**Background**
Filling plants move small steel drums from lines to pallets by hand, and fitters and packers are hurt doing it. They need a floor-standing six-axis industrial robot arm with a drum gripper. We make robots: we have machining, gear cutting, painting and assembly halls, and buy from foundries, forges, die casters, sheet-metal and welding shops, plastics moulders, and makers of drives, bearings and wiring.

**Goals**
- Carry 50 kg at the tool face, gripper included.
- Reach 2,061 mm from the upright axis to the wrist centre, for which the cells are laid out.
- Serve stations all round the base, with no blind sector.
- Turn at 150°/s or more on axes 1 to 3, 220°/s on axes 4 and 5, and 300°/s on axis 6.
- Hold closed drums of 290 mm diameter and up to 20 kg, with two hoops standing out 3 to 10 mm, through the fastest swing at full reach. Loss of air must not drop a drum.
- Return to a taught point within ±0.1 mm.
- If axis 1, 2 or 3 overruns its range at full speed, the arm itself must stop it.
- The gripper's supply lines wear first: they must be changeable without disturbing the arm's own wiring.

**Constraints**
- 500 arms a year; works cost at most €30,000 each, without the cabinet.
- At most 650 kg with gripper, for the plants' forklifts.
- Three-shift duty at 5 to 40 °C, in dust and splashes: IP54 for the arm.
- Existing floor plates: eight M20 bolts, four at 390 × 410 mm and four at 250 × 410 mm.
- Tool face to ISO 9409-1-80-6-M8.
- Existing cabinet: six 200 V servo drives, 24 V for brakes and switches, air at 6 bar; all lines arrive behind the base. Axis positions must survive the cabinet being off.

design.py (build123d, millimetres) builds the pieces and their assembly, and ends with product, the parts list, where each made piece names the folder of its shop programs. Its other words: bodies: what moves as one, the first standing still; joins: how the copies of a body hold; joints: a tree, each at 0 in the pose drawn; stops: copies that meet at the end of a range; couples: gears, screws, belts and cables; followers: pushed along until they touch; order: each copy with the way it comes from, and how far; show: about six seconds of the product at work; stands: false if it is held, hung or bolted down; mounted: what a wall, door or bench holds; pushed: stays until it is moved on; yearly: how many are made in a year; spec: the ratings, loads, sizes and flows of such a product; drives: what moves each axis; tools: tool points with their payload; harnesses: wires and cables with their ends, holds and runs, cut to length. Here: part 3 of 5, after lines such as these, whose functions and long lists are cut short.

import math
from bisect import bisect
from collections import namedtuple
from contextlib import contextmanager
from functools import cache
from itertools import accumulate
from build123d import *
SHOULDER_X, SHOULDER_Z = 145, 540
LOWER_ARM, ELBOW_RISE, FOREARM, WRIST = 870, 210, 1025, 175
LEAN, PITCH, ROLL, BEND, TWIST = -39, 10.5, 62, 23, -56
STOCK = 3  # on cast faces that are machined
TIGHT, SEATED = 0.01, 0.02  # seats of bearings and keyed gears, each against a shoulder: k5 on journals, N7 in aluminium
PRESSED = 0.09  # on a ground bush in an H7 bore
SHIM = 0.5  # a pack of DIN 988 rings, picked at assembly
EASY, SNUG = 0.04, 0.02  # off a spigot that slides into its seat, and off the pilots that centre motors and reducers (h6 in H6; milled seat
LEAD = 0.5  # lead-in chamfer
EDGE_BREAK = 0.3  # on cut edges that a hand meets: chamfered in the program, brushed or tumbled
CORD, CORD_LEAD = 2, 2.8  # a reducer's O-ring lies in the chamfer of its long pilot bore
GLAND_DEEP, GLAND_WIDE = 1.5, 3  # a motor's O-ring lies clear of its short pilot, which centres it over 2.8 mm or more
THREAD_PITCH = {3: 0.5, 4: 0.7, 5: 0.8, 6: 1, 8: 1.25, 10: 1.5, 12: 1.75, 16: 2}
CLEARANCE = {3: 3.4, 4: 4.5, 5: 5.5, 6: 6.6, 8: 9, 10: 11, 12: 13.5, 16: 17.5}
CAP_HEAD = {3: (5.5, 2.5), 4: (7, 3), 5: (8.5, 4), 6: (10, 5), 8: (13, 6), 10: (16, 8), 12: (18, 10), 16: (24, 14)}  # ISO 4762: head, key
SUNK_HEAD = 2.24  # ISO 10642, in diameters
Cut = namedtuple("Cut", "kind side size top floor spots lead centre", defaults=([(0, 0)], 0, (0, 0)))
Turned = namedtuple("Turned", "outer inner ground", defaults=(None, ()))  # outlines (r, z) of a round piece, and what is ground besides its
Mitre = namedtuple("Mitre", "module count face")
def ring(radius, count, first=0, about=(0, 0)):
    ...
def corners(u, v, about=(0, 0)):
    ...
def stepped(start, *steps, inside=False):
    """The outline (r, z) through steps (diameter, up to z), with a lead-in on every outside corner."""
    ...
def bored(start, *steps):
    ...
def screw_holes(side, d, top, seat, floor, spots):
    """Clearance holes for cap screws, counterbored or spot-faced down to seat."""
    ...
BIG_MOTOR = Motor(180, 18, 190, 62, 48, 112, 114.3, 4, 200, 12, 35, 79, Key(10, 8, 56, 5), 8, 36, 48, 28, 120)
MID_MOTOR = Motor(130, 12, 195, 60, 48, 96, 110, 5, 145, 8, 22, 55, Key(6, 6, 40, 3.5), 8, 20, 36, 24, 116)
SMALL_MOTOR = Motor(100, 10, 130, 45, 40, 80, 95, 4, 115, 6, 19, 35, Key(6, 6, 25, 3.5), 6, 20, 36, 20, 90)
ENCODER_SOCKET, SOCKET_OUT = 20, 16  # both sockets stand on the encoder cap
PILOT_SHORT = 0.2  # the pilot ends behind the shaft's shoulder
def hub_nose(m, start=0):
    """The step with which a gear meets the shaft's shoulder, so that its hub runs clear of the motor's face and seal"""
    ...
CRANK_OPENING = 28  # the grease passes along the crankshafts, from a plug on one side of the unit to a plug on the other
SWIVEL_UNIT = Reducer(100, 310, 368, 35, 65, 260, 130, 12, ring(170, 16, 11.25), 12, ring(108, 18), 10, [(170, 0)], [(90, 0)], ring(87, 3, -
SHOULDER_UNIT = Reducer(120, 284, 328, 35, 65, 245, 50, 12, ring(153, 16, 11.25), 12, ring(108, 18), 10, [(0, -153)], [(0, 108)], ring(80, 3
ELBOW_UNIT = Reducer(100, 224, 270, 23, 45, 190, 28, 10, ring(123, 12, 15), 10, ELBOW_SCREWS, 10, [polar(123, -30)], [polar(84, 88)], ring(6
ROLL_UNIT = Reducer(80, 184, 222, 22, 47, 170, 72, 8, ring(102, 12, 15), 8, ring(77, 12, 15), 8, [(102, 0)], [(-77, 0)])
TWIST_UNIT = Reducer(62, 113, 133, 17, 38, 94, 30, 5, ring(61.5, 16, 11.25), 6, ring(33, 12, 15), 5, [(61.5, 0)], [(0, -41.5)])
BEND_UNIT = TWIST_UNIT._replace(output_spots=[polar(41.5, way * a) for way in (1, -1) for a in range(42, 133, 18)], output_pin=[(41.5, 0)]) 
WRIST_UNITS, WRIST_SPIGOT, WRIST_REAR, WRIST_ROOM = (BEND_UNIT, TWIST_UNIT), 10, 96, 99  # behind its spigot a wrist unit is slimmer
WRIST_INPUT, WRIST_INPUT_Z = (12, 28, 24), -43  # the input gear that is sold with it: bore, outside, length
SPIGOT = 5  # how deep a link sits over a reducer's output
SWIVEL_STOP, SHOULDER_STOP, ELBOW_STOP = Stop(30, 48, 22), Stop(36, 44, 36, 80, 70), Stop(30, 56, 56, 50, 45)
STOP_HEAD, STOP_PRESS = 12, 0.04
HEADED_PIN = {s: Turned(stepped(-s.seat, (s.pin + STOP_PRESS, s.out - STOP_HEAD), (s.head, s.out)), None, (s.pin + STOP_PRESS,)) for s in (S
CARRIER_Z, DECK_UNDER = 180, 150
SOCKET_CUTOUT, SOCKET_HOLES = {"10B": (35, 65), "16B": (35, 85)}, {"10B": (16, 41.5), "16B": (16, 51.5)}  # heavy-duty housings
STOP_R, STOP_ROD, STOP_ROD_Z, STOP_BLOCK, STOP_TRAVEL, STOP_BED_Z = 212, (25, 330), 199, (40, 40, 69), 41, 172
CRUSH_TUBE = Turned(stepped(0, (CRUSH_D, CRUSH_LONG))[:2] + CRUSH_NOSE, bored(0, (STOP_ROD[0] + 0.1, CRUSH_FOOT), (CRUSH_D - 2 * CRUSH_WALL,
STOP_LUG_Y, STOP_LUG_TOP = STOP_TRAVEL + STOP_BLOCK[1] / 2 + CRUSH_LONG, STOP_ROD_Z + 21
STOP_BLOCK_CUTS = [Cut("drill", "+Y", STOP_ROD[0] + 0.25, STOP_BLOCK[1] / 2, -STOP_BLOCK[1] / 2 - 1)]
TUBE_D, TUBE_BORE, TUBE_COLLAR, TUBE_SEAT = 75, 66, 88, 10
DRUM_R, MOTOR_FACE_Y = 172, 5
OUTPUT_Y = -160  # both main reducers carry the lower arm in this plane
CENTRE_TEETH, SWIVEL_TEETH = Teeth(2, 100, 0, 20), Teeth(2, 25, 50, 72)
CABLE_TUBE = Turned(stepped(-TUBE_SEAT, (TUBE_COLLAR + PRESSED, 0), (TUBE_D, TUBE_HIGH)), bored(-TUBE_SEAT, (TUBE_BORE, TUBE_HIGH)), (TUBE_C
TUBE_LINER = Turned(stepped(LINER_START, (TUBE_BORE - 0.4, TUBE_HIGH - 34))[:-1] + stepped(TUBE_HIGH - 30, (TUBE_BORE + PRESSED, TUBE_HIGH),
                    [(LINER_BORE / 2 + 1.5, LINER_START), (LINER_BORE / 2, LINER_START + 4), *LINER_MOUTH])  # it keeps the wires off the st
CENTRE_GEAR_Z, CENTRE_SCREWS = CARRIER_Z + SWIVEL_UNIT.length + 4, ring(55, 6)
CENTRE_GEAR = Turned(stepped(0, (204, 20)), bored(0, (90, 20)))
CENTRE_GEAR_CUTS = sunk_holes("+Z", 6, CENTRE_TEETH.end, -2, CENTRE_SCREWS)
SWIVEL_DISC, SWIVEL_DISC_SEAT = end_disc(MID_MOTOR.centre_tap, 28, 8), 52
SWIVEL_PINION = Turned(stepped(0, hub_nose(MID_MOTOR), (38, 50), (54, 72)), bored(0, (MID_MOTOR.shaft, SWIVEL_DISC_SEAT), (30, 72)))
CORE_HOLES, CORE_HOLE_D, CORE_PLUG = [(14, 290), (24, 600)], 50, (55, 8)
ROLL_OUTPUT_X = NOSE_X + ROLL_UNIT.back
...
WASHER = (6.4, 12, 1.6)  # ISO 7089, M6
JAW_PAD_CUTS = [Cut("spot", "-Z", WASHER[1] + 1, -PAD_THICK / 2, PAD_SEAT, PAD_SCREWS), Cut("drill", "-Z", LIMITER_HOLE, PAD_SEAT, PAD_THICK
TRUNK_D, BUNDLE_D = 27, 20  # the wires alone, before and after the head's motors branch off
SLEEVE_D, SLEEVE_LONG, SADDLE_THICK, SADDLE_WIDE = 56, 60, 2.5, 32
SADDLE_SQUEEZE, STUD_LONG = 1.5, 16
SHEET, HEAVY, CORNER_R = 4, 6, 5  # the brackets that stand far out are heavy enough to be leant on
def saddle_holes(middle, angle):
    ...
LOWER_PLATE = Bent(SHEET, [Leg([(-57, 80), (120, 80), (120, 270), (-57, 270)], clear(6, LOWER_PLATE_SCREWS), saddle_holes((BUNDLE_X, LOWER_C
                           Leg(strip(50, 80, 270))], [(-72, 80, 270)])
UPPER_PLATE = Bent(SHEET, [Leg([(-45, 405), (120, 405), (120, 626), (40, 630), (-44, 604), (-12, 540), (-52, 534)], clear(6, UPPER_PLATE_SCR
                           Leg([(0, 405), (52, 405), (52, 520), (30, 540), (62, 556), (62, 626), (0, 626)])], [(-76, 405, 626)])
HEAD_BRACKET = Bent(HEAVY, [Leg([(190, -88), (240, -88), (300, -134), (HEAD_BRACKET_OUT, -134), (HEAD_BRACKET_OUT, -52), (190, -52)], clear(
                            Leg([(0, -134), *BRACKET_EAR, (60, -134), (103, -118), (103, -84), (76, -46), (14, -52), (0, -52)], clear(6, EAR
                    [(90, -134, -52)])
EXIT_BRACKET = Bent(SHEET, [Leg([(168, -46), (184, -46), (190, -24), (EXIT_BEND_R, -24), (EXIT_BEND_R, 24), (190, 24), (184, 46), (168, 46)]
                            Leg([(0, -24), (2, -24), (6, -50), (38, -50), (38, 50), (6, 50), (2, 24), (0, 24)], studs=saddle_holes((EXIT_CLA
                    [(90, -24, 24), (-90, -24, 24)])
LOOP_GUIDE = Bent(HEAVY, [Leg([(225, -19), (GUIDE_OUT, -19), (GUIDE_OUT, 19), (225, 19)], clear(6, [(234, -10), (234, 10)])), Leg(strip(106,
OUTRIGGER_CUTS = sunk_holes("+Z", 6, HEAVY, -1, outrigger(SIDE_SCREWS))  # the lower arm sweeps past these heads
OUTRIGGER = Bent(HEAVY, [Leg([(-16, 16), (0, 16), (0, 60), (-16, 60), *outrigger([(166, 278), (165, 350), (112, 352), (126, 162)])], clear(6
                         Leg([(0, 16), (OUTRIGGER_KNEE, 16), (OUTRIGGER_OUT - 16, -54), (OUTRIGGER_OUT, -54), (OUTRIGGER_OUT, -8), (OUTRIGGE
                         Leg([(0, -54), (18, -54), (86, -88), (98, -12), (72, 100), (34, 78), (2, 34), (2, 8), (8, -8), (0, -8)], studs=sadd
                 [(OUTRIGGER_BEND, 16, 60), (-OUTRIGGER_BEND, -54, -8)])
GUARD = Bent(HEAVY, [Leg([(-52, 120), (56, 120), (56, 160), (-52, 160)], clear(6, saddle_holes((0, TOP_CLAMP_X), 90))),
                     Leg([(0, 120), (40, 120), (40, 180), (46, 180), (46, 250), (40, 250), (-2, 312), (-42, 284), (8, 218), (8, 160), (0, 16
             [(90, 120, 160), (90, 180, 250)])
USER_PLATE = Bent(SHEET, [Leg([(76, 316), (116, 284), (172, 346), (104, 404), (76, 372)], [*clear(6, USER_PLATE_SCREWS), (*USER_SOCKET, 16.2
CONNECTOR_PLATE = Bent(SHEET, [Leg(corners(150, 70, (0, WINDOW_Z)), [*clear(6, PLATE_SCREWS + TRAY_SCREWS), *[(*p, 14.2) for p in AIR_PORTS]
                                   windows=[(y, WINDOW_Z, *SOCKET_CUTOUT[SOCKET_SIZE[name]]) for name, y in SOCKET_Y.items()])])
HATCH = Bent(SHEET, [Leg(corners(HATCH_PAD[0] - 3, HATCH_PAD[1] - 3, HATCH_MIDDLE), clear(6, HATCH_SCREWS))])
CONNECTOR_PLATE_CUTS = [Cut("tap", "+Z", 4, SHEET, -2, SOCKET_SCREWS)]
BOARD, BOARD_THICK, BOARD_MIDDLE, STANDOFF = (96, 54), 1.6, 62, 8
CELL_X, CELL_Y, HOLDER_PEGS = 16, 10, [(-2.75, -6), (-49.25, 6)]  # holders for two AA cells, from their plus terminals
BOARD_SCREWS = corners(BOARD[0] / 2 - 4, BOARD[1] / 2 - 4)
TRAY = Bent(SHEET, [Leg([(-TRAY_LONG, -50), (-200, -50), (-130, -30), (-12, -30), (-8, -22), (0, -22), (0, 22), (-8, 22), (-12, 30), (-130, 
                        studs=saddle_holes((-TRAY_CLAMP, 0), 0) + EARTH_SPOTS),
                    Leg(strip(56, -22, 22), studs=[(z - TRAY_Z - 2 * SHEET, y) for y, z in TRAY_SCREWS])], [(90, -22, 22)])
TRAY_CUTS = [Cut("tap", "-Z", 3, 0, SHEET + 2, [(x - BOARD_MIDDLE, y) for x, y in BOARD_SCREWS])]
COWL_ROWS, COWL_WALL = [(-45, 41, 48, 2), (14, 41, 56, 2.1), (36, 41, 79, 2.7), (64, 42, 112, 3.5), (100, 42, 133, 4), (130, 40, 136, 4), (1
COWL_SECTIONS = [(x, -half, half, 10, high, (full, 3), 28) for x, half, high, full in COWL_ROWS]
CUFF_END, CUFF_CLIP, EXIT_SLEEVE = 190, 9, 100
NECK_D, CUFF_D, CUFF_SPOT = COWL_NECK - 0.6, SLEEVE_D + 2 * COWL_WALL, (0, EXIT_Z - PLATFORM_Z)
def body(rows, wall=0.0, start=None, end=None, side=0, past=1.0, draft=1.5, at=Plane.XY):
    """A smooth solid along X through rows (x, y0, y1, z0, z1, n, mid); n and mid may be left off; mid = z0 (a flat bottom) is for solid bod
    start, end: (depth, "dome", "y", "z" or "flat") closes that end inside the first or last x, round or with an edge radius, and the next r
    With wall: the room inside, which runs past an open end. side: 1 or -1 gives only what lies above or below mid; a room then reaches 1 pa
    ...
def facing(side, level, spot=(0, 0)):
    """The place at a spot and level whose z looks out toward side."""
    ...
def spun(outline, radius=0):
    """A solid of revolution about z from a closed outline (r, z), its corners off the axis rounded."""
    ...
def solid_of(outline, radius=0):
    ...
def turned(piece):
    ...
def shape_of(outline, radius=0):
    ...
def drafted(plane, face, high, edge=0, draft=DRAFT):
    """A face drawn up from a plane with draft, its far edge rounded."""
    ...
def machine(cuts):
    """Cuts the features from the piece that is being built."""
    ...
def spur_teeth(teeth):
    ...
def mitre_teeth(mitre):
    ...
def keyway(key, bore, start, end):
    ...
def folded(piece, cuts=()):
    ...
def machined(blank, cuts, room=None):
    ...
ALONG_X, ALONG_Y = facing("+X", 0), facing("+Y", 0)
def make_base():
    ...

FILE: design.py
def flowing(outline, ends):
    """A solid about x whose side flows through outline (r, x), and runs on through ends to the axis."""
    with BuildPart() as solid:
        with BuildSketch():
            with BuildLine():
                Spline(*[(x, r) for r, x in outline])
                Polyline(*[(x, r) for r, x in (outline[-1], *ends, outline[0])])
            make_face()
        revolve(axis=Axis.X)
    return solid.part


@cache
def forearm_room():
    inside = [(r - FOREARM_WALL, min(x, 806)) for r, x in FOREARM_OUTLINE]
    return flowing(inside, [(22, 828), (22, FOREARM_TIP + 22), (0, FOREARM_TIP + 22), (0, 240), (inside[0][0], 240)])


@cache
def forearm_body():
    rear, front = ROLL_OUTPUT_X - SPIGOT - STOCK, FOREARM_END - FOREARM_FLANGE - STOCK
    with BuildPart() as forearm:
        with BuildSketch(Plane.YZ.offset(front - 4)):
            RectangleRounded(*FORK_FLANGE)
        extrude(amount=40)
        side = [(front - 1.5, 0), (front + 0.5, 60), (FOREARM_END + STOCK - 0.5, 60), (FOREARM_END + STOCK + 1.5, 0)]
        extrude(Plane.XZ * shape_of(side + [(x, -z) for x, z in side[-2:0:-1]]), 100, both=True, mode=Mode.INTERSECT)
        add(flowing(FOREARM_OUTLINE, [(40, 850), (38, FOREARM_TIP + 11), (0, FOREARM_TIP + 11), (0, rear - 8), (91, rear - 8), (92, rear + 24), (72, rear + 27)]))
        extrude(shape_of([(rear - 2, -110), (FOREARM_TIP + 4, -110), (FOREARM_TIP + 4, 110), (rear - 2, 110)]), 100, both=True, taper=1.5, mode=Mode.INTERSECT)
        for x in FOREARM_PADS:  # for cable clamps
            add(drafted(Plane.XZ.offset(30), shape_of(corners(26, 16, (x, 0)), 8), 27, 3, 8))
    return forearm.part


@cache
def make_forearm():
    return machined(forearm_body(), FOREARM_CUTS + FOREARM_PAD_CUTS, forearm_room())


@cache
def fork_body():
    top, under, back = CHEEK["twist"][2] + GEAR_ROOM, -CHEEK["bend"][2] - GEAR_ROOM, FORK_BACK - 4
    with BuildPart() as fork:
        add(body([(x, y0, y1, -half, half, full) for x, y0, y1, half, full in FORK_ROOT], end=(41, "y")))
        for inner, rim in ((FORK_GAP_Y, top), (BEND_SEAT_Y + 2, under)):
            across = sorted((inner, 2 * rim - inner))
            add(body([(x, *across, -FORK_R, FORK_R, 5) for x in (CROSS_X - FORK_R, IDLER_X, FORK_R)], 0, (FORK_R, "y"), (FORK_R, "y")))
        add(ALONG_Y * spun([(0, FORK_DISC_Y - 5), (FORK_DISC_R, FORK_DISC_Y), (FORK_DISC_R, BEND_SEAT_Y + STOCK), (0, BEND_SEAT_Y + 6)], 6))
        add([drafted(Plane.XY, shape_of(corners(16, 7, (BEND_ZERO[0][0] - 8, FORK_GAP_Y + 7.5)), 3), high, 2) for high in (8, -8)])
        extrude(shape_of([(back, under - 4), (80, under - 4), (80, top + 4), (back, top + 4)]), 70, both=True, taper=1.5, mode=Mode.INTERSECT)
        swept = ALONG_X * solid_of([(r + BEND_CLEAR, x - 1) for r, x in HOUSING_OUTLINE[:-1]] + [(HOUSING_RING + BEND_CLEAR, WRIST)])
        add([Rot(0, way * (BEND_RANGE + BEND_OVERRUN), 0) * swept for way in (1, -1)], mode=Mode.SUBTRACT)
    return fork.part


@cache
def fork_room():
    with BuildPart() as room:
        add(facing("+Y", 0, (CROSS_X, 0)) * solid_of([(29, -130), (29, -30), (16, -20), (16, 0), (18, 6), (18, 98)]))
        add(ALONG_X * solid_of([(29, FORK_BACK - 16), (29, CROSS_X - 40), (14, CROSS_X - 24), (14, CROSS_X)]))
    return room.part


@cache
def make_wrist_fork():
    return machined(fork_body(), FORK_CUTS, fork_room())


@cache
def cover_body():
    return body([(x, -FORK_R, FORK_R, -STOCK, COVER_THICK, 3, -STOCK) for x in (CROSS_X - FORK_R, IDLER_X, FORK_R)], 0, (FORK_R, "dome"), (FORK_R, "dome"))


@cache
def make_wrist_cover():
    return machined(cover_body(), COVER_CUTS)


@cache
def housing_body():
    back, near, far, front = BEND_CASE_Y - 10, BEND_CASE_Y - 4.5, HOUSING_Y + 4, HOUSING_NOSE + 4.5
    with BuildPart() as housing:
        add(ALONG_Y * solid_of([(HOUSING_RING, back), (HOUSING_RING, BEND_CASE_Y + 17), (FORK_R, -6), (FORK_R, far + 5)], 3))
        add(ALONG_X * spun([(0, -2), *HOUSING_OUTLINE, (0, HOUSING_OUTLINE[-1][1])], 3))
        add(facing("+Y", 0, (BEND_ZERO[0][0] - 4, 0)) * solid_of([(12, 36), (12, far + 5)]))
        plan = [(-80, near), (76, near), (80, -80), (front, -80), (front, 80), (80, 80), (76, far), (-80, far)]
        extrude(shape_of(plan), 70, both=True, taper=1.5, mode=Mode.INTERSECT)
    return housing.part


@cache
def housing_room():
    with BuildPart() as room:
        wide = WRIST_ROOM / 2 - STOCK
        add(ALONG_Y * solid_of([(wide, BEND_CASE_Y - 18), (wide, BEND_ROOM_Y - STOCK), (30, BEND_ROOM_Y - STOCK), (30, HOUSING_Y + 16)], 4))
        add(ALONG_X * solid_of([(16, 0), (16, TWIST_ROOM_X + STOCK), (wide, TWIST_ROOM_X + STOCK), (wide, HOUSING_NOSE + 18)], 4))
    return room.part


@cache
def make_bend_housing():
    return machined(housing_body(), HOUSING_CUTS, housing_room())


# ---------------------------------------------------------------- Turned pieces and gears
def gear(blank, teeth, key=None, cuts=()):
    with BuildPart() as wheel:
        add(turned(blank))
        (mitre_teeth if isinstance(teeth, Mitre) else spur_teeth)(teeth)
        if key:
            keyway(key, 2 * min(r for r, z in blank.inner), blank.inner[0][1], blank.inner[-1][1])
        machine(cuts)
    return wheel.part


def groove_cut(d, start, end, inside=False):
    return Cut("recess", "+Z", (d - 4, d) if inside else (d, d + 4), end, start)


def make_cable_tube():
    return turned(CABLE_TUBE)


def make_tube_liner():
    return turned(TUBE_LINER)


def make_centre_gear():
    return gear(CENTRE_GEAR, CENTRE_TEETH, cuts=CENTRE_GEAR_CUTS)


def make_swivel_pinion():
    return gear(SWIVEL_PINION, SWIVEL_TEETH, MID_MOTOR.key)


def make_roll_pinion():
    return gear(PINION["roll"], PINION_TEETH["roll"], SMALL_MOTOR.key)


def make_bend_pinion():
    return gear(PINION["bend"], PINION_TEETH["bend"], SMALL_MOTOR.key)


def make_twist_pinion():
    return gear(PINION["twist"], PINION_TEETH["twist"], SMALL_MOTOR.key)


def make_roll_wheel():
    return gear(ROLL_WHEEL, WHEEL["roll"], cuts=ROLL_WHEEL_CUTS)


def make_bend_wheel():
    return gear(BEND_WHEEL, WHEEL["bend"], TUBE_KEY)


def make_twist_wheel():
    return gear(TWIST_WHEEL, WHEEL["twist"], SHAFT_KEY)


def make_bend_tube():
    return machined(turned(BEND_TUBE), [groove_cut(*CLIP_GROOVE), groove_cut(*DOG_GROOVE), *BEND_TUBE_CUTS])


def make_twist_shaft():
    return machined(turned(TWIST_SHAFT), TWIST_SHAFT_CUTS)


def make_bend_mitre_gear():
    return gear(LARGE_DRIVE, LARGE_MITRE, TUBE_KEY, [groove_cut(*HUB_GROOVE), groove_cut(*PILOT_GROOVE, inside=True), *LARGE_DRIVE_CUTS])


def make_twist_mitre_gear():
    return gear(SMALL_DRIVE, SMALL_MITRE, SHAFT_KEY)


def make_bend_cross_shaft():
    return gear(LARGE_CROSS, LARGE_MITRE, cuts=LARGE_CROSS_CUTS)


@cache
def make_twist_cross_shaft():
    return gear(SMALL_CROSS, SMALL_MITRE, cuts=SMALL_CROSS_CUTS)


def make_twist_input_shaft():
    return gear(TWIST_INPUT, SMALL_MITRE, cuts=TWIST_INPUT_CUTS)


@cache
def make_transfer_gear():
    return gear(TRANSFER_GEAR, TRANSFER, GEAR_KEY)


@cache
def make_idler_gear():
    return gear(IDLER, TRANSFER)

def make_bend_input_gear():
    return gear(BEND_INPUT, TRANSFER, cuts=BEND_INPUT_CUTS)


def make_swivel_end_disc():
    return turned(SWIVEL_DISC)


@cache
def make_pinion_end_disc():
    return turned(PINION_DISC)


def make_mitre_end_disc():
    return turned(MITRE_DISC)


def make_bearing_spacer():
    return turned(BEARING_SPACER)


def make_trunnion():
    return turned(TRUNNION)


def make_pilot_bush():
    return turned(PILOT_BUSH)


def make_tool_flange():
    return machined(turned(TOOL_FLANGE), TOOL_FLANGE_CUTS)


# ---------------------------------------------------------------- Gripper
def block(x, y, z):
    with BuildPart() as bar:
        with Locations((x[0], y[0], z[0])):
            Box(x[1] - x[0], y[1] - y[0], z[1] - z[0], align=Align.MIN)
    return bar.part


def about(size, middle=0):
    return middle - size / 2, middle + size / 2


def adapter_blank():
    return block((ADAPTER_BACK, ADAPTER_FRONT), about(ADAPTER[0]), about(ADAPTER[1]))


def beam_blank():
    return block((ADAPTER_FRONT, BEAM_FRONT), about(BEAM_LONG), (BEAM_UNDER, BEAM_TOP))


def slide_blank():
    return block((POST_X - 70, POST_X), (CARRIAGE_Y - 42, JAW_Y + JAW_WIDE / 2), about(SLIDE_THICK))


def rib_blank():
    return block((FINGER_START, FINGER_START + RIB_LONG), about(JAW_THICK), (0, JAW_THICK))


def slab(plane, outline, thick, radius):
    with BuildPart() as plate:
        extrude(plane * shape_of(outline, radius), thick / 2, both=True)
    return plate.part


def post_blank():
    return slab(Plane.YZ, POST, POST_THICK, 7)


def finger_blank():
    return slab(Plane.XY, FINGER + [(x, -y) for x, y in reversed(FINGER)], JAW_THICK, 0)


def pad_blank():
    return slab(Plane.XY, JAW_PAD, PAD_THICK, 8)


def make_gripper_adapter():
    return machined(adapter_blank(), ADAPTER_CUTS)


def make_gripper_beam():
    return machined(beam_blank(), BEAM_CUTS)


def make_jaw_slide():
    return machined(slide_blank(), SLIDE_CUTS)


def make_jaw_post():
    return machined(post_blank(), POST_CUTS)


def make_jaw_finger():
    return machined(finger_blank(), FINGER_CUTS)


def make_finger_rib():
    return machined(rib_blank(), RIB_CUTS)


def make_jaw_pad():
    return machined(pad_blank(), JAW_PAD_CUTS)


# ---------------------------------------------------------------- Stop block, brackets, plates, cowl and board
def stop_blank():
    under = STOP_BED_Z + 0.5 - STOP_ROD_Z  # its bed in the base keeps it from turning on its rod
    return block(about(STOP_BLOCK[0]), about(STOP_BLOCK[1]), (under, under + STOP_BLOCK[2]))


def make_stop_block():
    return machined(stop_blank(), STOP_BLOCK_CUTS)


def make_crush_tube():
    return turned(CRUSH_TUBE)


def make_shoulder_stop_pin():
    return turned(HEADED_PIN[SHOULDER_STOP])


def make_elbow_stop_pin():
    return turned(HEADED_PIN[ELBOW_STOP])


def make_lower_clamp_plate():
    return folded(LOWER_PLATE)


def make_upper_clamp_plate():
    return folded(UPPER_PLATE)


def make_head_bracket():
    return folded(HEAD_BRACKET)


def make_exit_bracket():
    return folded(EXIT_BRACKET)


def make_loop_guide():
    return folded(LOOP_GUIDE)


def make_elbow_outrigger():
    with BuildPart() as bracket:
        add(folded(OUTRIGGER))
        holes = [edge for face in bracket.faces() for wire in face.inner_wires() for edge in wire.edges()]
        broad = [face for face in bracket.faces() if not any(abs(edge.length - HEAVY) < 1e-4 for edge in face.edges())]
        rims = [edge for edge in bracket.edges() if edge not in holes and sum(edge in face.edges() for face in broad) == 1]
        chamfer(rims, EDGE_BREAK)  # brushed
        machine(OUTRIGGER_CUTS)
    return bracket.part


def make_harness_guard():
    return folded(GUARD)


def make_user_plate():
    return folded(USER_PLATE)


def make_connector_plate():
    return folded(CONNECTOR_PLATE, CONNECTOR_PLATE_CUTS)


def make_battery_hatch():
    return folded(HATCH)


def make_harness_tray():
    return folded(TRAY, TRAY_CUTS)


def cowl_form(wall=0):
    """The boot's outside, or with wall its inside."""
    neck, cuff = NECK_D / 2 - wall, CUFF_D / 2 - wall
    with BuildPart() as form:
        add(body(COWL_SECTIONS, wall, (43, "dome"), (7, "flat")))
        for stub in (solid_of([(neck, 0), (neck, 26)]), facing("+X", 0, CUFF_SPOT) * solid_of([(cuff, CUFF_END - 40), (cuff, CUFF_END)])):
            add(stub)
            if wall:
                fillet(form.edges(Select.NEW), wall)
    return form.part


def make_harness_cowl():
    with BuildPart() as cowl:
        add(cowl_form())
        add(cowl_form(COWL_WALL), mode=Mode.SUBTRACT)
    return cowl.part


def make_battery_board():
    with BuildPart() as board:
        with BuildSketch():
            Rectangle(*BOARD)
            with Locations(*BOARD_SCREWS):
                Circle(1.6, mode=Mode.SUBTRACT)
            with Locations(*[(CELL_X + x, way * CELL_Y + y) for x, y in HOLDER_PEGS for way in (1, -1)]):
                Circle(1.3, mode=Mode.SUBTRACT)
        extrude(amount=BOARD_THICK)
    return board.part


# ---------------------------------------------------------------- Servomotors, bought
def motor_section(m, shrink=0):
    """The frame, with its corners fluted so that a driver reaches the flange screws."""
    with BuildSketch() as frame:
        Rectangle(m.frame - shrink, m.frame - shrink)
        chamfer(frame.vertices(), 0.2 * m.frame)
        with Locations(*ring(m.circle / 2, 4, 45)):
            Circle(m.screw + 2, mode=Mode.SUBTRACT)
    return frame.sketch


def rotor_steps(m, gap=0):
    """Encoder disc, brake disc, magnets and journals: (diameter, up to z)."""
    back, thin = -m.stator - m.brake, m.shaft + 6 + 2 * gap
    return back - 12 - gap, (0.4 * m.frame + 10 * gap, back - 8 + gap), (12 + 2 * gap, back + 18 - gap), (0.6 * m.frame + 10 * gap, back + 26 + gap), \
        (thin, 24 - m.stator - gap), (0.5 * m.frame + 10 * gap, -36 + gap), (thin, m.pilot_high + gap)


@cache
def rotor_room(m):
    start, *steps = rotor_steps(m, 0.05)
    return solid_of([(d / 2, z) for (d, end), begin in zip(steps, [start] + [s[1] for s in steps]) for z in (begin, end)])


@cache
def make_motor_stator(m):
    with BuildPart() as stator:
        with BuildSketch() as flange:
            Rectangle(m.frame, m.frame)
            chamfer(flange.vertices(), 0.08 * m.frame)
            with Locations(*ring(m.circle / 2, 4, 45)):
                Circle(CLEARANCE[m.screw] / 2, mode=Mode.SUBTRACT)
        extrude(amount=-m.flange)
        for start, end, shrink in ((m.flange, 36, 0), (36, m.stator - 20, 4), (m.stator - 20, m.stator, 0)):
            extrude(Pos(0, 0, -start) * motor_section(m, shrink), start - end)
        add(solid_of(stepped(-1, (m.pilot - SNUG, m.pilot_high - PILOT_SHORT))))
        add(rotor_room(m), mode=Mode.SUBTRACT)
    return stator.part


@cache
def make_motor_brake(m):
    with BuildPart() as brake:
        extrude(Pos(0, 0, -m.stator) * motor_section(m, 3), -m.brake)
        add(rotor_room(m), mode=Mode.SUBTRACT)
    return brake.part


def motor_socket(m, way):
    """The mouth of the power (way 1) or encoder (-1) socket."""
    return facing("+X", m.cap / 2 + SOCKET_OUT, (way * m.sockets_apart / 2, -m.stator - m.brake - m.sockets_back))


@cache
def make_motor_encoder(m):
    front = -m.stator - m.brake
    with BuildPart() as cap:
        with Locations((0, 0, front)):
            Cylinder(m.cap / 2, m.encoder, align=(Align.CENTER, Align.CENTER, Align.MAX))
        fillet(cap.edges().sort_by(Axis.Z)[0], 4)
        add(block((0, m.cap / 2 + 3), about(m.sockets_apart + m.socket + 4), about(m.encoder - 10, front - m.sockets_back)))
        add([motor_socket(m, way) * solid_of([(d / 2, -14), (d / 2, 0)]) for way, d in ((1, m.socket), (-1, ENCODER_SOCKET))])
        add(rotor_room(m), mode=Mode.SUBTRACT)
    return cap.part


def rotor_cuts(m):
    return [Cut("tap", "+Z", m.centre_tap, m.shaft_long, m.shaft_long - 22)]


@cache
def make_motor_rotor(m):
    with BuildPart() as rotor:
        add(solid_of(stepped(*rotor_steps(m), (m.shaft - SNUG, m.shaft_long))))
        add(facing("+X", m.shaft / 2 - m.key.sunk, (0, m.shaft_long - 2 - m.key.length / 2)) * make_key(m.key))
        machine(rotor_cuts(m))
    return rotor.part


# ---------------------------------------------------------------- Reducers, bought
def case_cuts(u):
    return [Cut("pocket", "+Z", d, -u.front, -u.back, spots) for d, spots in ((CLEARANCE[u.case_screw], u.case_spots), (u.pin, u.case_pin))]


def output_cuts(u):
    return [Cut("tap", "+Z", u.output_screw, 0, -2.4 * u.output_screw, u.output_spots), Cut("ream", "+Z", u.pin, 0, -u.pin - 1, u.output_pin),
            Cut("pocket", "+Z", CRANK_OPENING, 0, -u.length, u.cranks), *[Cut("bore", "+Z", TRUNNION_D, 0, -SPIGOT, lead=LEAD)] * (u is BEND_UNIT)]


def output_outline(u, gap):
    """The output with the raceway of its main bearings, from the back to the front."""
    r, race, middle = u.output / 2 - SNUG / 2 + gap, u.output / 2 + 2 + gap, -(u.front + u.back) / 2
    return [(r - 8, 6 - u.length - gap), (r - 8, middle - 5 - gap), (race, middle - 5 - gap), (race, middle + 5 + gap), (r, middle + 5 + gap)]


def seal_size(u):
    return u.output, u.output + 20, 10


def make_reducer_case(u):
    rear, room = [(WRIST_REAR, -u.back - WRIST_SPIGOT)] * (u in WRIST_UNITS), output_outline(u, 0.05)
    with BuildPart() as case:
        add(solid_of(stepped(-u.length, *rear, (u.body - SNUG, -u.back), (u.flange, -u.front), (u.body, -SPIGOT - 3))))
        add(solid_of([(room[0][0], -u.length), *room[1:], (room[-1][0], 0)]), mode=Mode.SUBTRACT)
        if u is BEND_UNIT:
            add(Pos(0, 0, -u.length) * make_ring(u.bore, u.output - 10, 4))
        if u.cranks:
            machine([Cut("bore", "+Z", seal_size(u)[1], -SPIGOT - 3, -SPIGOT - 3 - seal_size(u)[2])])
        machine(case_cuts(u))
    return case.part


def make_reducer_output(u):
    r = u.output / 2 - SNUG / 2
    with BuildPart() as output:
        add(solid_of([*output_outline(u, 0), (r, -LEAD), (r - LEAD, 0)]))
        Cylinder(u.bore / 2 + 0.05, 3 * u.length, mode=Mode.SUBTRACT)
        if u in (SWIVEL_UNIT, ROLL_UNIT):
            add(solid_of([(u.bore / 2 + 6.05, -60.05), (u.bore / 2 + 6.05, -39.95)]), mode=Mode.SUBTRACT)
        machine(output_cuts(u))
    return output.part


SWIVEL_INPUT_END, ROLL_INPUT_END = CARRIER_Z - CENTRE_GEAR_Z, GEAR_X["roll"] + 18 - ROLL_OUTPUT_X
SWIVEL_INPUT_CUTS = [Cut("tap", "-Z", 6, SWIVEL_INPUT_END, SWIVEL_INPUT_END + 15, CENTRE_SCREWS)]
ROLL_INPUT_CUTS = [Cut("tap", "-Z", 5, ROLL_INPUT_END, ROLL_INPUT_END + 12, ROLL_WHEEL_SCREWS)]


def make_swivel_input():
    d, start = SWIVEL_UNIT.bore, SWIVEL_INPUT_END - 6
    return machined(turned(Turned(stepped(start, (90 - EASY, SWIVEL_INPUT_END), (d, -60), (d + 12, -40), (d, -12)), bored(start, (TUBE_D + 5, -12)))), SWIVEL_INPUT_CUTS)


def make_roll_input():
    d = ROLL_UNIT.bore - EASY
    return machined(turned(Turned(stepped(ROLL_INPUT_END, (d, -60), (d + 12, -40), (d, -6)), bored(ROLL_INPUT_END, (ROLL_SEAL[1], -6)))), ROLL_INPUT_CUTS)


def make_wrist_input(u):
    """The input gear of a wrist reducer, in the reducer's coordinates. In the bend unit its tail runs in the case's back wall."""
    bore, outside, long = WRIST_INPUT
    start, end = WRIST_INPUT_Z, WRIST_INPUT_Z + long
    back, *tail = (-u.length, (outside - 6, start)) if u is BEND_UNIT else (start,)
    with BuildPart() as pinion:
        add(turned(Turned(stepped(back, (outside, end)), bored(back, *tail, (bore, end)))))
        keyway(INPUT_KEY, bore, start, end)
    return pinion.part


INPUT_GEAR_END = {BIG_MOTOR: 151, MID_MOTOR: 137}


def make_input_gear(u, m):
    """Sold with its reducer; it sits on the motor's shaft, in the motor's coordinates."""
    end, hub = INPUT_GEAR_END[m], MOTOR_FACE_Y - OUTPUT_Y - u.length - 2
    with BuildPart() as pinion:
        add(turned(Turned(stepped(m.pilot_high, hub_nose(m, m.pilot_high), (max(m.shaft + 20, u.bore + 4), hub), (u.bore, end)), bored(m.pilot_high, (m.shaft, m.shaft_long + 2), (CLEARANCE[8], end)))))
        keyway(m.key, m.shaft, m.pilot_high, m.shaft_long + 2)
    return pinion.part


# ---------------------------------------------------------------- Standard parts and small bought units
def hexagon(across, start, end, mode=Mode.ADD):
    extrude(Pos(0, 0, start) * shape_of(ring(across / math.sqrt(3), 6)), end - start, mode=mode)


@cache
def make_screw(standard, d, length):
    head, key = CAP_HEAD[d]
    shank = [(d / 2 - 0.5, -length), (d / 2, 0.5 - length)]
    outline, top, key = {
        "ISO4762": ([(d / 2, 0), (head / 2, 0), (head / 2, 0.9 * d), (head / 2 - 0.1 * d, d)], d, key),
        "ISO7380": ([(d / 2, 0), (0.875 * d, 0), (0.875 * d, 0.1 * d), (0.7 * d, 0.36 * d), (0.42 * d, 0.55 * d)], 0.55 * d, 2 * d / 3),
        "ISO10642": ([(d / 2, (1 - SUNK_HEAD) * d / 2), (SUNK_HEAD * d / 2, 0)], 0, 2 * d / 3)}[standard]
    with BuildPart() as screw:
        add(solid_of(shank + outline))
        hexagon(key, top - 0.45 * d, top, Mode.SUBTRACT)
    return screw.part


@cache
def make_ring(bore, outside, width):
    return spun([(bore / 2, 0), (outside / 2, 0), (outside / 2, width), (bore / 2, width)])


@cache
def make_bearing_ring(size, outer):
    bore, outside, width = BEARINGS[size]
    race, gap = (bore + 0.32 * (outside - bore)) / 2, 0.05 * outer
    raceway = [(race + gap - deep, width / 2 + way * (width / 4 - gap)) for way, deep in ((-1, 0), (-1, 0.8), (1, 0.8), (1, 0))]
    if outer:
        return turned(Turned(stepped(0, (outside, width)), [(race + 2, 0), (race + 2, 0.6), (race + gap, 0.6), *raceway, (race + gap, width - 0.6), (race + 2, width - 0.6), (race + 2, width)]))
    return turned(Turned([(race, 0), *raceway, (race, width)], bored(0, (bore, width))))


@cache
def make_lip_seal(shaft, outside, width):
    r, R, t = shaft / 2, outside / 2, 1 if width > 4 else 0.5
    return spun([(R, 0), (R, width), (r + t, width), (r + t, width - 3 * t), (r - 0.2, 3 * t), (r + t, t), (r + 3 * t, t), (r + 3 * t, width - 2 * t), (R - 2 * t, width - 2 * t), (R - 2 * t, 0)])


@cache
def make_o_ring(bore):
    with BuildPart() as seal:
        Torus((bore + CORD) / 2, CORD / 2)
    return seal.part


@cache
def make_key(key):
    with BuildPart() as bar:
        with BuildSketch():
            SlotOverall(key.length, key.width, rotation=90)
        extrude(amount=key.height)
    return bar.part


@cache
def make_dowel(d, length):
    return solid_of(stepped(0, (d, length)))


def make_circlip(bore, outside, thick):
    with BuildPart() as clip:
        add(make_ring(bore, outside, thick))
        add(block((0, outside), about(bore / 4), (0, thick)), mode=Mode.SUBTRACT)
    return clip.part


@cache
def make_core_plug():
    (d, high), wall = CORE_PLUG, 1.5
    r = (d + PRESSED) / 2
    return spun([(0, 0), (r - 1, 0), (r, 1), (r, high), (r - wall, high), (r - wall, wall), (0, wall)])


def make_set_screw(d, length):
    with BuildPart() as screw:
        add(solid_of(stepped(-length, (d, 0))))
        hexagon(d / 2, -0.3 * d, 0, Mode.SUBTRACT)
    return screw.part


def make_dog_screw():
    (d, length), (point, long) = DOG_SCREW, DOG_POINT
    return machined(make_set_screw(d, length), [groove_cut(point, -length, long - length)])


@cache
def make_grease_plug():
    with BuildPart() as plug:
        add(solid_of(stepped(-8, (10, 0), (16, 4))))
        hexagon(5, 0, 4, Mode.SUBTRACT)
    return plug.part


@cache
def make_standoff():
    with BuildPart() as post:
        hexagon(5.5, 0, STANDOFF)
        add(solid_of([(1.5, -SHEET), (1.5, 0)]))
        add(solid_of([(1.5, 1.5), (1.5, STANDOFF)]), mode=Mode.SUBTRACT)
    return post.part


@cache
def make_stud():
    return solid_of([(3, 0), (3, STUD_LONG - 0.6), (2.4, STUD_LONG)])


@cache
def make_nylon_nut():
    with BuildPart() as nut:
        hexagon(10, 0, 5.2)
        add(solid_of([(5, 0), (5.8, 0.62), (5.8, 4.58), (5, 5.2)]), mode=Mode.INTERSECT)
        add(solid_of([(4.7, 5.2), (4, 7)]))
        Cylinder(3, 20, mode=Mode.SUBTRACT)
    return nut.part


def make_earth_stud(*shank):
    with BuildPart() as stud:
        add(solid_of(stepped(*shank, (6, 18))))
        hexagon(10, 0, 6)
    return stud.part


@cache
def make_saddle():
    """It stands on z = 0; the harness runs along x."""
    r, t = SLEEVE_D / 2, SADDLE_THICK
    with BuildPart() as saddle:
        with BuildSketch(Plane.YZ):
            Rectangle(SADDLE_HOLES + 18, t, align=(Align.CENTER, Align.MIN))
            for radius, mode in ((r + t, Mode.ADD), (r, Mode.SUBTRACT)):
                Rectangle(2 * radius, r - SADDLE_SQUEEZE, align=(Align.CENTER, Align.MIN), mode=mode)
                with Locations((0, r - SADDLE_SQUEEZE)):
                    Circle(radius, mode=mode)
            Rectangle(200, 20, align=(Align.CENTER, Align.MAX), mode=Mode.SUBTRACT)
        extrude(amount=SADDLE_WIDE / 2, both=True)
        machine([Cut("drill", "+Z", CLEARANCE[6], t, -1, saddle_holes((0, 0), 0))])
    return saddle.part


def with_eye(band, eye, wide, skew=0):
    """A band across x, with an eye for the tool line."""
    with BuildPart() as clip:
        extrude(Plane.YZ * band, wide / 2, both=True)
        with Locations(Pos(0, *eye) * Rot(0, 0, skew) * ALONG_X):
            Cylinder(LINE_D / 2 + CLIP_THICK, wide)
            Cylinder(LINE_D / 2, wide, mode=Mode.SUBTRACT)
    return clip.part


CLIP_EYE = (CLIP_REACH, LINE_D / 2 + CLIP_THICK + 0.3)


def make_p_clip():
    tab = shape_of([(-7, 0), (CLIP_REACH, 0), (CLIP_REACH, 2 * CLIP_THICK), (-7, 2 * CLIP_THICK)])
    return machined(with_eye(tab, CLIP_EYE, 13), [Cut("drill", "+Z", CLEARANCE[6], 2 * CLIP_THICK, -1)])


def make_tie(radius, skew):
    with BuildSketch() as band:
        Circle(radius + CLIP_THICK)
        Circle(radius + 0.1, mode=Mode.SUBTRACT)
    return with_eye(band.sketch, (0, radius + TIE_RISE), 7.6, skew)


@cache
def make_panel_socket(housing):
    """A heavy-duty housing with its insert and locking lever; the panel's outer face is z = 0."""
    wide, long = SOCKET_CUTOUT[housing]
    with BuildPart() as socket:
        for size, start, end, mode in (((43, long + 28), 0, 4, Mode.ADD), ((43, long + 8), 4, 28, Mode.ADD), ((wide - 1, long - 1), -14, 0, Mode.ADD), ((wide, long), 16, 28, Mode.SUBTRACT)):
            with BuildSketch(Plane.XY.offset(start)):
                RectangleRounded(*size, 3)
            extrude(amount=end - start, mode=mode)
        add([block(about(3, way * 23), about(44), (12, 34)) for way in (1, -1)])
        machine([Cut("drill", "+Z", CLEARANCE[4], 4, -1, corners(*SOCKET_HOLES[housing]))])
    return socket.part


@cache
def make_bulkhead(thread, bore):
    """A feed-through for a hose or an M12 lead; its collar stands on z = 0."""
    with BuildPart() as union:
        add(solid_of(stepped(-18, (thread, 0), (thread - 2, 14))))
        hexagon(thread + 3, 0, 4)
        if bore:
            Cylinder(bore / 2, 40, mode=Mode.SUBTRACT)
    return union.part


@cache
def make_lock_nut(thread):
    with BuildPart() as nut:
        hexagon(thread + 4, 0, 4)
        Cylinder(thread / 2, 10, mode=Mode.SUBTRACT)
    return nut.part


RAIL_CUTS = screw_holes("-Z", 5, RAIL_Z - RAIL[2], RAIL_Z - 12.5, RAIL_Z, RAIL_SCREWS)
CARRIAGE_CUTS = [Cut("tap", "-Z", 6, SLIDE_TOP, SLIDE_TOP + 12, CARRIAGE_SCREWS), Cut("ream", "-Z", CARRIAGE_PIN[0], SLIDE_TOP, SLIDE_TOP + CARRIAGE_PIN_SEAT, CARRIAGE_PINS)]


def raceways(long, gap):
    return [block(about(4 - gap, RAIL_X + way * RAIL[0] / 2), about(long), about(6 - gap, RAIL_Z - 12)) for way in (1, -1)]


@cache
def make_rail():
    with BuildPart() as rail:
        add(block(about(RAIL[0], RAIL_X), about(RAIL[1]), (RAIL_Z - RAIL[2], RAIL_Z)))
        add(raceways(RAIL[1], 0), mode=Mode.SUBTRACT)
        machine(RAIL_CUTS)
    return rail.part


@cache
def make_carriage():
    with BuildPart() as carriage:
        add(block(about(CARRIAGE[0], RAIL_X), about(77.5), (SLIDE_TOP, SLIDE_TOP + 12)))
        add(block(about(44, RAIL_X), about(CARRIAGE[1]), (SLIDE_TOP + 0.5, RAIL_Z - 5)))
        add(block(about(RAIL[0] + 0.1, RAIL_X), about(RAIL[1]), (RAIL_Z - RAIL[2] - 0.05, RAIL_Z)), mode=Mode.SUBTRACT)
        add(raceways(CARRIAGE[1], 0.1))
        machine(CARRIAGE_CUTS)
    return carriage.part


PISTON_Y, PISTON_LONG = 29, 14
CYLINDER_TOP = BEAM_TOP + CYLINDER[2]
CYLINDER_PORTS, PORT_Y = {name: (x, CYLINDER_TOP + 5) for name, x in (("switches", 56), ("open", 71), ("shut", 86))}, -32  # two elbow fittings and a gland


def make_cylinder_body():
    """Two opposed pistons on common ports, with two switches: one for open, and one that is on within 4 mm of JAW_HELD. Without a drum the pistons run past it."""
    with BuildPart() as barrel:
        add(block(about(CYLINDER[0], CYLINDER_X), about(CYLINDER[1]), (BEAM_TOP, CYLINDER_TOP)))
        chamfer(barrel.edges().filter_by(Axis.Y), 2)
        start, end, rod = PISTON_Y - JAW_SHUT, PISTON_Y + PISTON_LONG + JAW_OPEN, ROD_D / 2 + 0.05
        room = solid_of([(PISTON_D / 2 + 0.05, start), (PISTON_D / 2 + 0.05, end), (rod, end), (rod, CYLINDER[1])])
        add([facing(side, 0, (ROD_X, ROD_Z)) * room for side in ("+Y", "-Y")], mode=Mode.SUBTRACT)
        add([facing("+Y", PORT_Y, spot) * solid_of([(6, 0), (6, 24)]) for spot in CYLINDER_PORTS.values()])
        machine(screw_holes("+Z", 6, CYLINDER_TOP, BEAM_TOP + 44, BEAM_TOP, CYLINDER_SCREWS))
    return barrel.part


ROD_CUTS = [Cut("tap", "+X", 8, POST_X, POST_X - 18, [(y, 0) for y, z in ROD_SCREWS])]


@cache
def make_piston_rod():
    with BuildPart() as rod:
        add(facing("+Y", 0, (ROD_X, 0)) * solid_of(stepped(PISTON_Y, (PISTON_D, PISTON_Y + PISTON_LONG), (ROD_D, 125))))
        add(block((ROD_X - 13, POST_X), (118, 160), about(26)))
        machine(ROD_CUTS)
    return rod.part


# ---------------------------------------------------------------- Where each link stands
FLOOR = Location()
ARM = Pos(SHOULDER_X, 0, SHOULDER_Z) * Rot(0, LEAN, 0)
CASING = ARM * Pos(0, 0, LOWER_ARM) * Rot(0, -LEAN - PITCH, 0)
TUBE = CASING * Pos(0, 0, ELBOW_RISE) * Rot(ROLL, 0, 0)
FORK = TUBE * Pos(FOREARM, 0, 0)
HOUSING = FORK * Rot(0, BEND, 0)
TOOL = HOUSING * Pos(WRIST, 0, 0) * Rot(TWIST, 0, 0)


def at(place, x=0, y=0, z=0):
    return [round(v, 3) for v in (place * Pos(x, y, z)).position]


def toward(place, x=0, y=0, z=1):
    return [round(v, 6) for v in (place * Pos(x, y, z)).position - place.position]


def spin(angle):
    return Rot(0, 0, angle)


def meshed(angle, bearing, count, mate):
    """The angle of a gear that lies on a bearing from another, and meshes with it."""
    return bearing + 180 - (angle - bearing) * count / mate + 180 / mate


# ---------------------------------------------------------------- The pieces, their copies and the order of assembly
# Cap screws are class 12.9, the others 10.9; on aluminium they are drawn to 260 N/mm2 under the head (M8: 28 N m, 18 kN; M10: 53 N m, 27 kN). All go in with threadlocker, which also seals those that reach a grease room. Covers, plates and flanges without an O-ring lie on liquid sealant.
# Nothing is pressed onto a motor: its gear slides on (h6 in H6), the key carries the torque, and the end screw clamps the gear against the shaft's shoulder
PIECES, SHAPES, PLACES, BODIES, JOINS, ORDER, SEATS, CLAMPS = {}, {}, {}, {}, [], [], {}, {}
BENCHES = [ORDER]
BLUE, BLACK = "#143f96 paint", "#1d1d1f paint"
IRON, DUCTILE, ALLOY, PLATE = "cast iron", "ductile iron", "aluminium A356", "aluminium 6061-T6"  # the foundry delivers A356 in T6, as each route card orders
GEAR_STEEL, SHAFT_STEEL, MILD = "case-hardening steel 16MnCr5", "alloy steel 42CrMo4", "mild steel S235"


def made(name, maker, material, finish="steel"):
    PIECES[name] = {"folder": name.lower().replace(" ", "_"), "material": material, "finish": finish}
    SHAPES[name] = maker
    return name


def bought(name, maker, sold_as, finish=None, material=None, grams=None, threads=None, **more):
    words = {"bought": sold_as, "finish": finish, "material": material, "grams": grams, "threads": threads, **more}
    PIECES[name] = {word: value for word, value in words.items() if value}
    SHAPES[name] = maker
    return name


def tapped(cuts):
    return [{"male": False, "d": c.size, "pitch": THREAD_PITCH[c.size], "from": at(facing(c.side, c.top, s)), "to": at(facing(c.side, c.floor, s))} for c in cuts if c.kind == "tap" for s in c.spots]


def thread(male, d, pitch, start, end):
    return [{"male": male, "d": d, "pitch": pitch, "from": [0, 0, start], "to": [0, 0, end]}]

def copy(name, body_name, place):
    PLACES.setdefault(name, []).append(place)
    BODIES.setdefault(body_name, []).append(f"{name}-{len(PLACES[name])}")
    return BODIES[body_name][-1]


def put(names, place=None, travel=0, **how):
    """A step of assembly: the copies come in along the z of place, over travel."""
    BENCHES[-1].append({"put": names, **({"from": toward(place, z=math.copysign(1, travel)), "travel": abs(travel)} if travel else {}), **how})
    return names


def fit(name, body_name, place, travel=0, pressed=()):
    one, = put([copy(name, body_name, place)], place, travel)
    JOINS.extend([one, other, "press"] for other in pressed)
    return one


@contextmanager
def bench(name, place, travel):
    """What is put together aside, and then goes on as one."""
    BENCHES.append([])
    yield
    ORDER.append({"group": name, "steps": BENCHES.pop()})
    put(["@" + name], place, travel)


def several(name, body_name, frame, side, level, spots, travel):
    return put([copy(name, body_name, frame * facing(side, level, spot)) for spot in spots], frame * facing(side, level), travel)


def bought_screw(d, length, standard="ISO4762"):
    kind = {"ISO4762": "Cap", "ISO7380": "Button", "ISO10642": "Countersunk"}[standard]
    return bought(f"{kind} screw M{d}x{length}", lambda: make_screw(standard, d, length), f"{standard} M{d}x{length}", "blackened steel")


def screws(d, length, body_name, frame, side, level, spots, standard="ISO4762", travel=0):
    return several(bought_screw(d, length, standard), body_name, frame, side, level, spots, travel or length + 2 * d)


def forearm_screws(length, side, level, spots):
    """They come in beside the forearm, between its two flanges."""
    for way in (1, -1):
        half = [copy(bought_screw(8, length), "forearm", TUBE * facing(side, level, (y, z))) for y, z in spots if way * z > 0]
        put(half, path=[toward(TUBE * facing(side, level), z=length + 10), toward(TUBE, z=way * 150)])


def grease_plugs(body_name, frame, side, level, spots):
    name = bought("Grease plug", make_grease_plug, "socket screw plug M10 with sealing collar", "zinc steel", MILD, 10, thread(True, 10, 1.5, 0, -8))
    several(name, body_name, frame, side, level, spots, 20)


def dowels(d, length, body_name, frame, side, level, spots, seat):
    name = bought(f"Dowel {d}x{length}", lambda: make_dowel(d, length), f"ISO2338 {d}x{length}")
    JOINS.extend([pin, seat, "press"] for pin in several(name, body_name, frame, side, level, spots, 2 * length))


def set_screw(d, length, body_name, place):
    fit(bought(f"Set screw M{d}x{length}", lambda: make_set_screw(d, length), f"ISO4026 M{d}x{length}", "blackened steel"), body_name, place, 3 * length)


def circlip(size, sold_as, body_name, place, travel, groove):
    clip = fit(bought(f"Circlip {sold_as.split()[-1]}", lambda: make_circlip(*size), f"circlip {sold_as}", "blackened steel", "spring steel", flexible=True), body_name, place, travel)
    JOINS.append([clip, groove, "snap"])


def stop_pin(stop, body_name, place, seat):
    """A hardened pin that stands out of the face z = 0 of place. It is pressed in with retaining compound."""
    d, length = stop.pin, stop.seat + stop.out
    name = bought(f"Stop pin {d}x{length}", lambda: make_dowel(d + 2 * TIGHT, length), f"hardened pin ISO 8735 {d} m6 x {length}", "steel", "bearing steel 100Cr6")
    return fit(name, body_name, place * Pos(0, 0, -stop.seat), length, [seat])


def buffered_pin(name, maker, stop, body_name, place, seat):
    """A headed pin takes its ring on the bench, and is pressed to the floor of its seat with retaining compound."""
    size = stop.pin, stop.buffer, stop.out - STOP_HEAD
    with bench(name.lower(), place, stop.seat + 10):
        pin = fit(made(name, maker, SHAFT_STEEL, "blackened steel"), body_name, place, pressed=[seat])
        sold_as = f"polyurethane buffer ring, 90 Shore A, {'x'.join(map(str, size))}"
        fit(bought(f"Stop buffer {stop.buffer}", lambda: make_ring(*size), sold_as, "black rubber", "TPU"), body_name, place, -stop.seat - stop.out, [pin])


def earth_bolt(body_name, place):
    """It is screwed into a casting, on a face that is left bare."""
    name = bought("Earth bolt", lambda: make_earth_stud(-10), "screw-in earthing stud M6 with toothed collar, lock washer and nut", "zinc steel", MILD, 10, thread(True, 6, 1, 0, -10))
    return fit(name, body_name, place, 40)


def o_ring(bore, body_name, place, travel):
    fit(bought(f"O-ring {bore}", lambda: make_o_ring(bore), f"ORING {bore}x{CORD}", "black rubber", "rubber NBR"), body_name, place, travel)


def lip_seal(size, body_name, place, travel, seat):
    text = "x".join(map(str, size))
    fit(bought(f"Lip seal {text}", lambda: make_lip_seal(*size), f"radial shaft seal {text}", "black rubber", "rubber NBR"), body_name, place, travel, [seat])


def bearing(size, inner_body, outer_body, place, travel, shaft=None, seat=None):
    d, outside, width = BEARINGS[size]
    sold_as = f"BEARING {size}" if d <= 25 else f"ball bearing {size} 2RS, {d}x{outside}x{width}"
    rings = [copy(bought(f"Bearing {size} {part} ring", lambda outer=outer: make_bearing_ring(size, outer), sold_as, "steel", "bearing steel 100Cr6"), body_name, place)
             for part, outer, body_name in (("inner", False, inner_body), ("outer", True, outer_body))]
    JOINS.extend([one, other, "press"] for one, other in zip(rings, (shaft, seat)) if other)
    return put(rings, place, travel)


def feather_key(key, body_name, frame, seat, shaft, back=0):
    size, place = f"{key.width}x{key.height}x{key.length}", frame * facing("+X", seat.floor, seat.spots[0])
    one = copy(bought(f"Key {size}", lambda: make_key(key), f"parallel key DIN 6885 A {size}", "steel", "steel C45"), body_name, place)
    JOINS.append([one, shaft, "press"])
    put([one], path=[toward(place, z=8), toward(frame, z=back)]) if back else put([one], place, 12)


def end_screw(d, length, name, maker, disc, body_name, frame, level, standard="ISO4762"):
    """A screw and a thick disc that clamp a gear on the end of its shaft."""
    fit(made(name, maker, SHAFT_STEEL), body_name, frame * Pos(0, 0, level), 50)
    screws(d, length, body_name, frame, "+Z", level + disc.outer[-1][1], [(0, 0)], standard, 60)


def shim(bore, outside, body_name, frame, level, spots=((0, 0),), travel=40):
    name = bought(f"Shim {bore}x{outside}", lambda: make_ring(bore + 0.1, outside - 0.1, SHIM), f"shim rings DIN 988 {bore}x{outside}", "steel", "steel DC01")
    several(name, body_name, frame, "+Z", level, spots, travel)


def sleeved_screws(length, grip, body_name, frame, spots, travel=45):
    """M6 screws through a plastic piece that lies on z = 0; steel sleeves take their pull."""
    name = bought(f"Spacer sleeve {grip}", lambda: make_ring(WASHER[0], LIMITER_D, grip), f"steel spacer sleeve {WASHER[0]}x{LIMITER_D}x{grip}", "zinc steel", MILD)
    several(name, body_name, frame, "+Z", 0, spots, travel)
    several(bought("Washer M6", lambda: make_ring(*WASHER), "ISO7089 M6", "zinc steel"), body_name, frame, "+Z", grip, spots, travel)
    screws(6, length, body_name, frame, "+Z", grip + WASHER[2], spots, travel=travel)


def clinch(body_name, place, thickness, plate, spots=saddle_holes((0, 0), 0)):
    """Studs that are pressed in from behind a sheet whose face is z = 0 of place."""
    name = bought("Clinch stud", make_stud, f"STUD M6x{STUD_LONG}", "zinc steel")
    studs = put([copy(name, body_name, place * Pos(*spot, -thickness)) for spot in spots], place, -STUD_LONG - 2)
    JOINS.extend([stud, plate, "press"] for stud in studs)


def lock_nuts(body_name, frame, side, level, spots):
    several(bought("Lock nut M6", make_nylon_nut, "ISO7040 M6", "zinc steel"), body_name, frame, side, level, spots, 70)


def clamp(name, body_name, place, screw=0):
    """A rubber sleeve that grips the bare wires, under a saddle on two studs or screws."""
    bore, long = TRUNK_D if name in ("base", "exit") else BUNDLE_D, EXIT_SLEEVE if name == "exit" else SLEEVE_LONG
    sleeve = copy(bought(f"Harness sleeve {bore}x{long}", lambda: make_ring(bore, SLEEVE_D, long), f"slit rubber cable sleeve {bore}x{SLEEVE_D}x{long}", "black rubber", "rubber EPDM"),
                  body_name, place * facing("+X", -long / 2, (0, SLEEVE_D / 2)))
    put([sleeve], place * ALONG_X if name == "exit" else place, long if name == "exit" else 20)
    saddle = fit(bought("Saddle", make_saddle, f"two-hole pipe saddle clamp for {SLEEVE_D} mm", "zinc steel", MILD), body_name, place, 62)
    if screw:
        screws(6, screw, body_name, place, "+Z", SADDLE_THICK, saddle_holes((0, 0), 0), travel=300)
    else:
        lock_nuts(body_name, place, "+Z", SADDLE_THICK, saddle_holes((0, 0), 0))
    JOINS.append([saddle, sleeve, "clamp"])
    CLAMPS[name] = {"by": sleeve, "at": at(place, z=SLEEVE_D / 2), "along": toward(place, 1, 0, 0), **({"after": saddle} if name in SEATS else {})}


MOTORS = {  # name, rating, grams of stator, brake, encoder and rotor, length of its screws
    BIG_MOTOR: ("Large motor", "5.5 kW, 35 N m rated at 43 A, 102 N m peak, wound for 4000 rpm, 9.5 kW for 2 s at 2960 rpm", (15000, 4500, 900, 7100), 40),
    MID_MOTOR: ("Medium motor", "3 kW, 9.8 N m rated, 29.4 N m peak, 5000 rpm, 3.4 kW for 2 s at 3900 rpm", (7500, 2200, 600, 2900), 30),
    SMALL_MOTOR: ("Wrist motor", "1.5 kW, 4.9 N m rated, 14.7 N m peak, 5000 rpm", (3500, 1000, 400, 1300), 20),
}
DRIVEN_BY, ENCODERS = {}, {}


@contextmanager
def motor(axis, m, body_name, place, angle, travel, cap=0):
    """A servomotor takes its gear on the bench, and is then screwed on. Its own oil seal shuts the grease room along the shaft. Its encoder cap, with both sockets, may be turned."""
    name, rating, grams, screw = MOTORS[m]
    sold_as, shaft = f"AC servomotor 200 V {rating}, with oil seal, 24 V brake and absolute encoder", place * spin(angle)
    o_ring(m.o_ring, body_name, place * Pos(0, 0, (m.pilot_high - PILOT_SHORT) * (m is SMALL_MOTOR) + GLAND_DEEP / 2), -20)
    with bench(axis + " motor", place, -travel):
        fixed = [copy(bought(f"{name} {part}", lambda maker=maker: maker(m), sold_as, BLACK, MILD, mass), body_name, place * spin(cap * (part == "encoder")))
                 for (part, maker), mass in zip((("stator", make_motor_stator), ("brake", make_motor_brake), ("encoder", make_motor_encoder)), grams)]
        rotor = copy(bought(f"{name} rotor", lambda: make_motor_rotor(m), sold_as, "steel", "steel C45", grams[3], tapped(rotor_cuts(m))), axis + " rotor", shaft)
        put(fixed + [rotor])
        yield shaft
    screws(m.screw, screw, body_name, place, "-Z", -m.flange, ring(m.circle / 2, 4, 45))
    DRIVEN_BY[axis], ENCODERS[axis] = [fixed[0], rotor], (fixed[2], *(place * spin(cap) * motor_socket(m, way) for way in (1, -1)))


# Payload, wrist and forearm tilt the roll unit with 800 N m at rest and 2,530 at the elbow's peak torque: it is a single-stage unit on roller bearings, the others have two stages
REDUCERS = {  # unit, kind, ratio, grams of case, output and input
    "swivel": (SWIVEL_UNIT, "hollow cycloidal reducer 1960 N m with angular-contact main bearings", 35, (24000, 27000, 4600)),
    "shoulder": (SHOULDER_UNIT, "cycloidal reducer 3136 N m with angular-contact main bearings and input gear", 118.5, (17000, 27300, 1800)),
    "elbow": (ELBOW_UNIT, "cycloidal reducer 1568 N m with angular-contact main bearings and input gear", 156, (10400, 16000, 700)),
    "roll": (ROLL_UNIT, "sealed hollow cycloidal reducer 890 N m, 2225 peak, with radial and axial roller main bearings for a tilt of 3300 N m", 49, (6400, 9200, 1600)),
    "bend": (BEND_UNIT, "sealed cycloidal reducer 245 N m, 612 peak, with main bearings for a tilt of 784 N m and input gear, case turning", 40, (1900, 1900, 80)),
    "twist": (TWIST_UNIT, "sealed cycloidal reducer 245 N m, 612 peak, with main bearings for a tilt of 784 N m and input gear", 41, (1900, 1900, 80)),
}


def reducer_part(axis, part, maker, cuts=()):
    u, kind, ratio, grams = REDUCERS[axis]
    return bought(f"{axis.title()} reducer {part}", maker, f"{kind}, {ratio}:1", BLUE if part == "case" else "steel", SHAFT_STEEL, grams[("case", "output", "input").index(part)], tapped(cuts))


def reducer(axis, case, output, driven=None, travel=0):
    """Its case and output, each as (body, place), and its input, as (name, body, place)."""
    u = REDUCERS[axis][0]
    parts = [copy(reducer_part(axis, "case", lambda: make_reducer_case(u), case_cuts(u)), *case), copy(reducer_part(axis, "output", lambda: make_reducer_output(u), output_cuts(u)), *output)]
    put(parts + ([copy(*driven)] if driven else []), case[1], travel)
    if u.cranks:
        lip_seal(seal_size(u), case[0], case[1] * Pos(0, 0, -SPIGOT - 3 - seal_size(u)[2]), 30, parts[0])
    if u not in WRIST_UNITS:
        o_ring(u.body, case[0], case[1] * Pos(0, 0, -u.back - CORD / 2), -90)
    dowels(u.pin, 2 * u.pin, *case, "-Z", u.pin - u.back, u.case_pin, parts[0])
    if u is not BEND_UNIT:
        dowels(u.pin, 2 * u.pin, *output, "+Z", -u.pin, u.output_pin, parts[1])


def main_motor(axis, m, body_name, place, screw):
    """The reducer's input gear slides over the motor's key, and its screw draws it against the shaft's shoulder."""
    with motor(axis, m, body_name, place, 0, 170) as shaft:
        fit(reducer_part(axis, "input", lambda: make_input_gear(REDUCERS[axis][0], m)), axis + " rotor", shaft, 90)
        screws(8, screw, axis + " rotor", shaft, "+Z", INPUT_GEAR_END[m], [(0, 0)])


def bulkheads(name, body_name, frame, level, spots):
    size, bore, sold_as = {"Air union": (14, 4, "push-in bulkhead union for 6 mm hose"), "User socket": (16, 0, "M12 panel feed-through, 4 poles")}[name]
    unions = several(bought(name, lambda: make_bulkhead(size, bore), sold_as, "nickel", "brass C360", 25, thread(True, size, 1, 0, -18)), body_name, frame, "-X", level - SHEET, spots, 30)
    several(bought(f"Lock nut M{size}", lambda: make_lock_nut(size), f"lock nut M{size}x1", "nickel", "brass C360", 5, thread(False, size, 1, 0, 4)), body_name, frame, "+X", level, spots, 20)
    return unions


# Axis 1
base = fit(made("Base", make_base, IRON, BLUE), "base", FLOOR)
tube = fit(made("Cable tube", make_cable_tube, "steel C45"), "base", Pos(0, 0, CARRIER_Z), 40, [base])
fit(made("Tube liner", make_tube_liner, "acetal (POM)", "white plastic"), "base", Pos(0, 0, CARRIER_Z), 200, [tube])
STOP_LINE = Pos(-STOP_R, 0, STOP_ROD_Z)
CRUSH_TUBES = put([copy(made("Crush tube", make_crush_tube, MILD, "zinc steel"), "base", STOP_LINE * facing(side, way * STOP_LUG_Y)) for side, way in (("+Y", -1), ("-Y", 1))], FLOOR, 50)
JOINS.extend([pad, base, "glue"] for pad in CRUSH_TUBES)
stop_block = fit(made("Stop block", make_stop_block, SHAFT_STEEL, "blackened steel"), "stop block", STOP_LINE, 50)
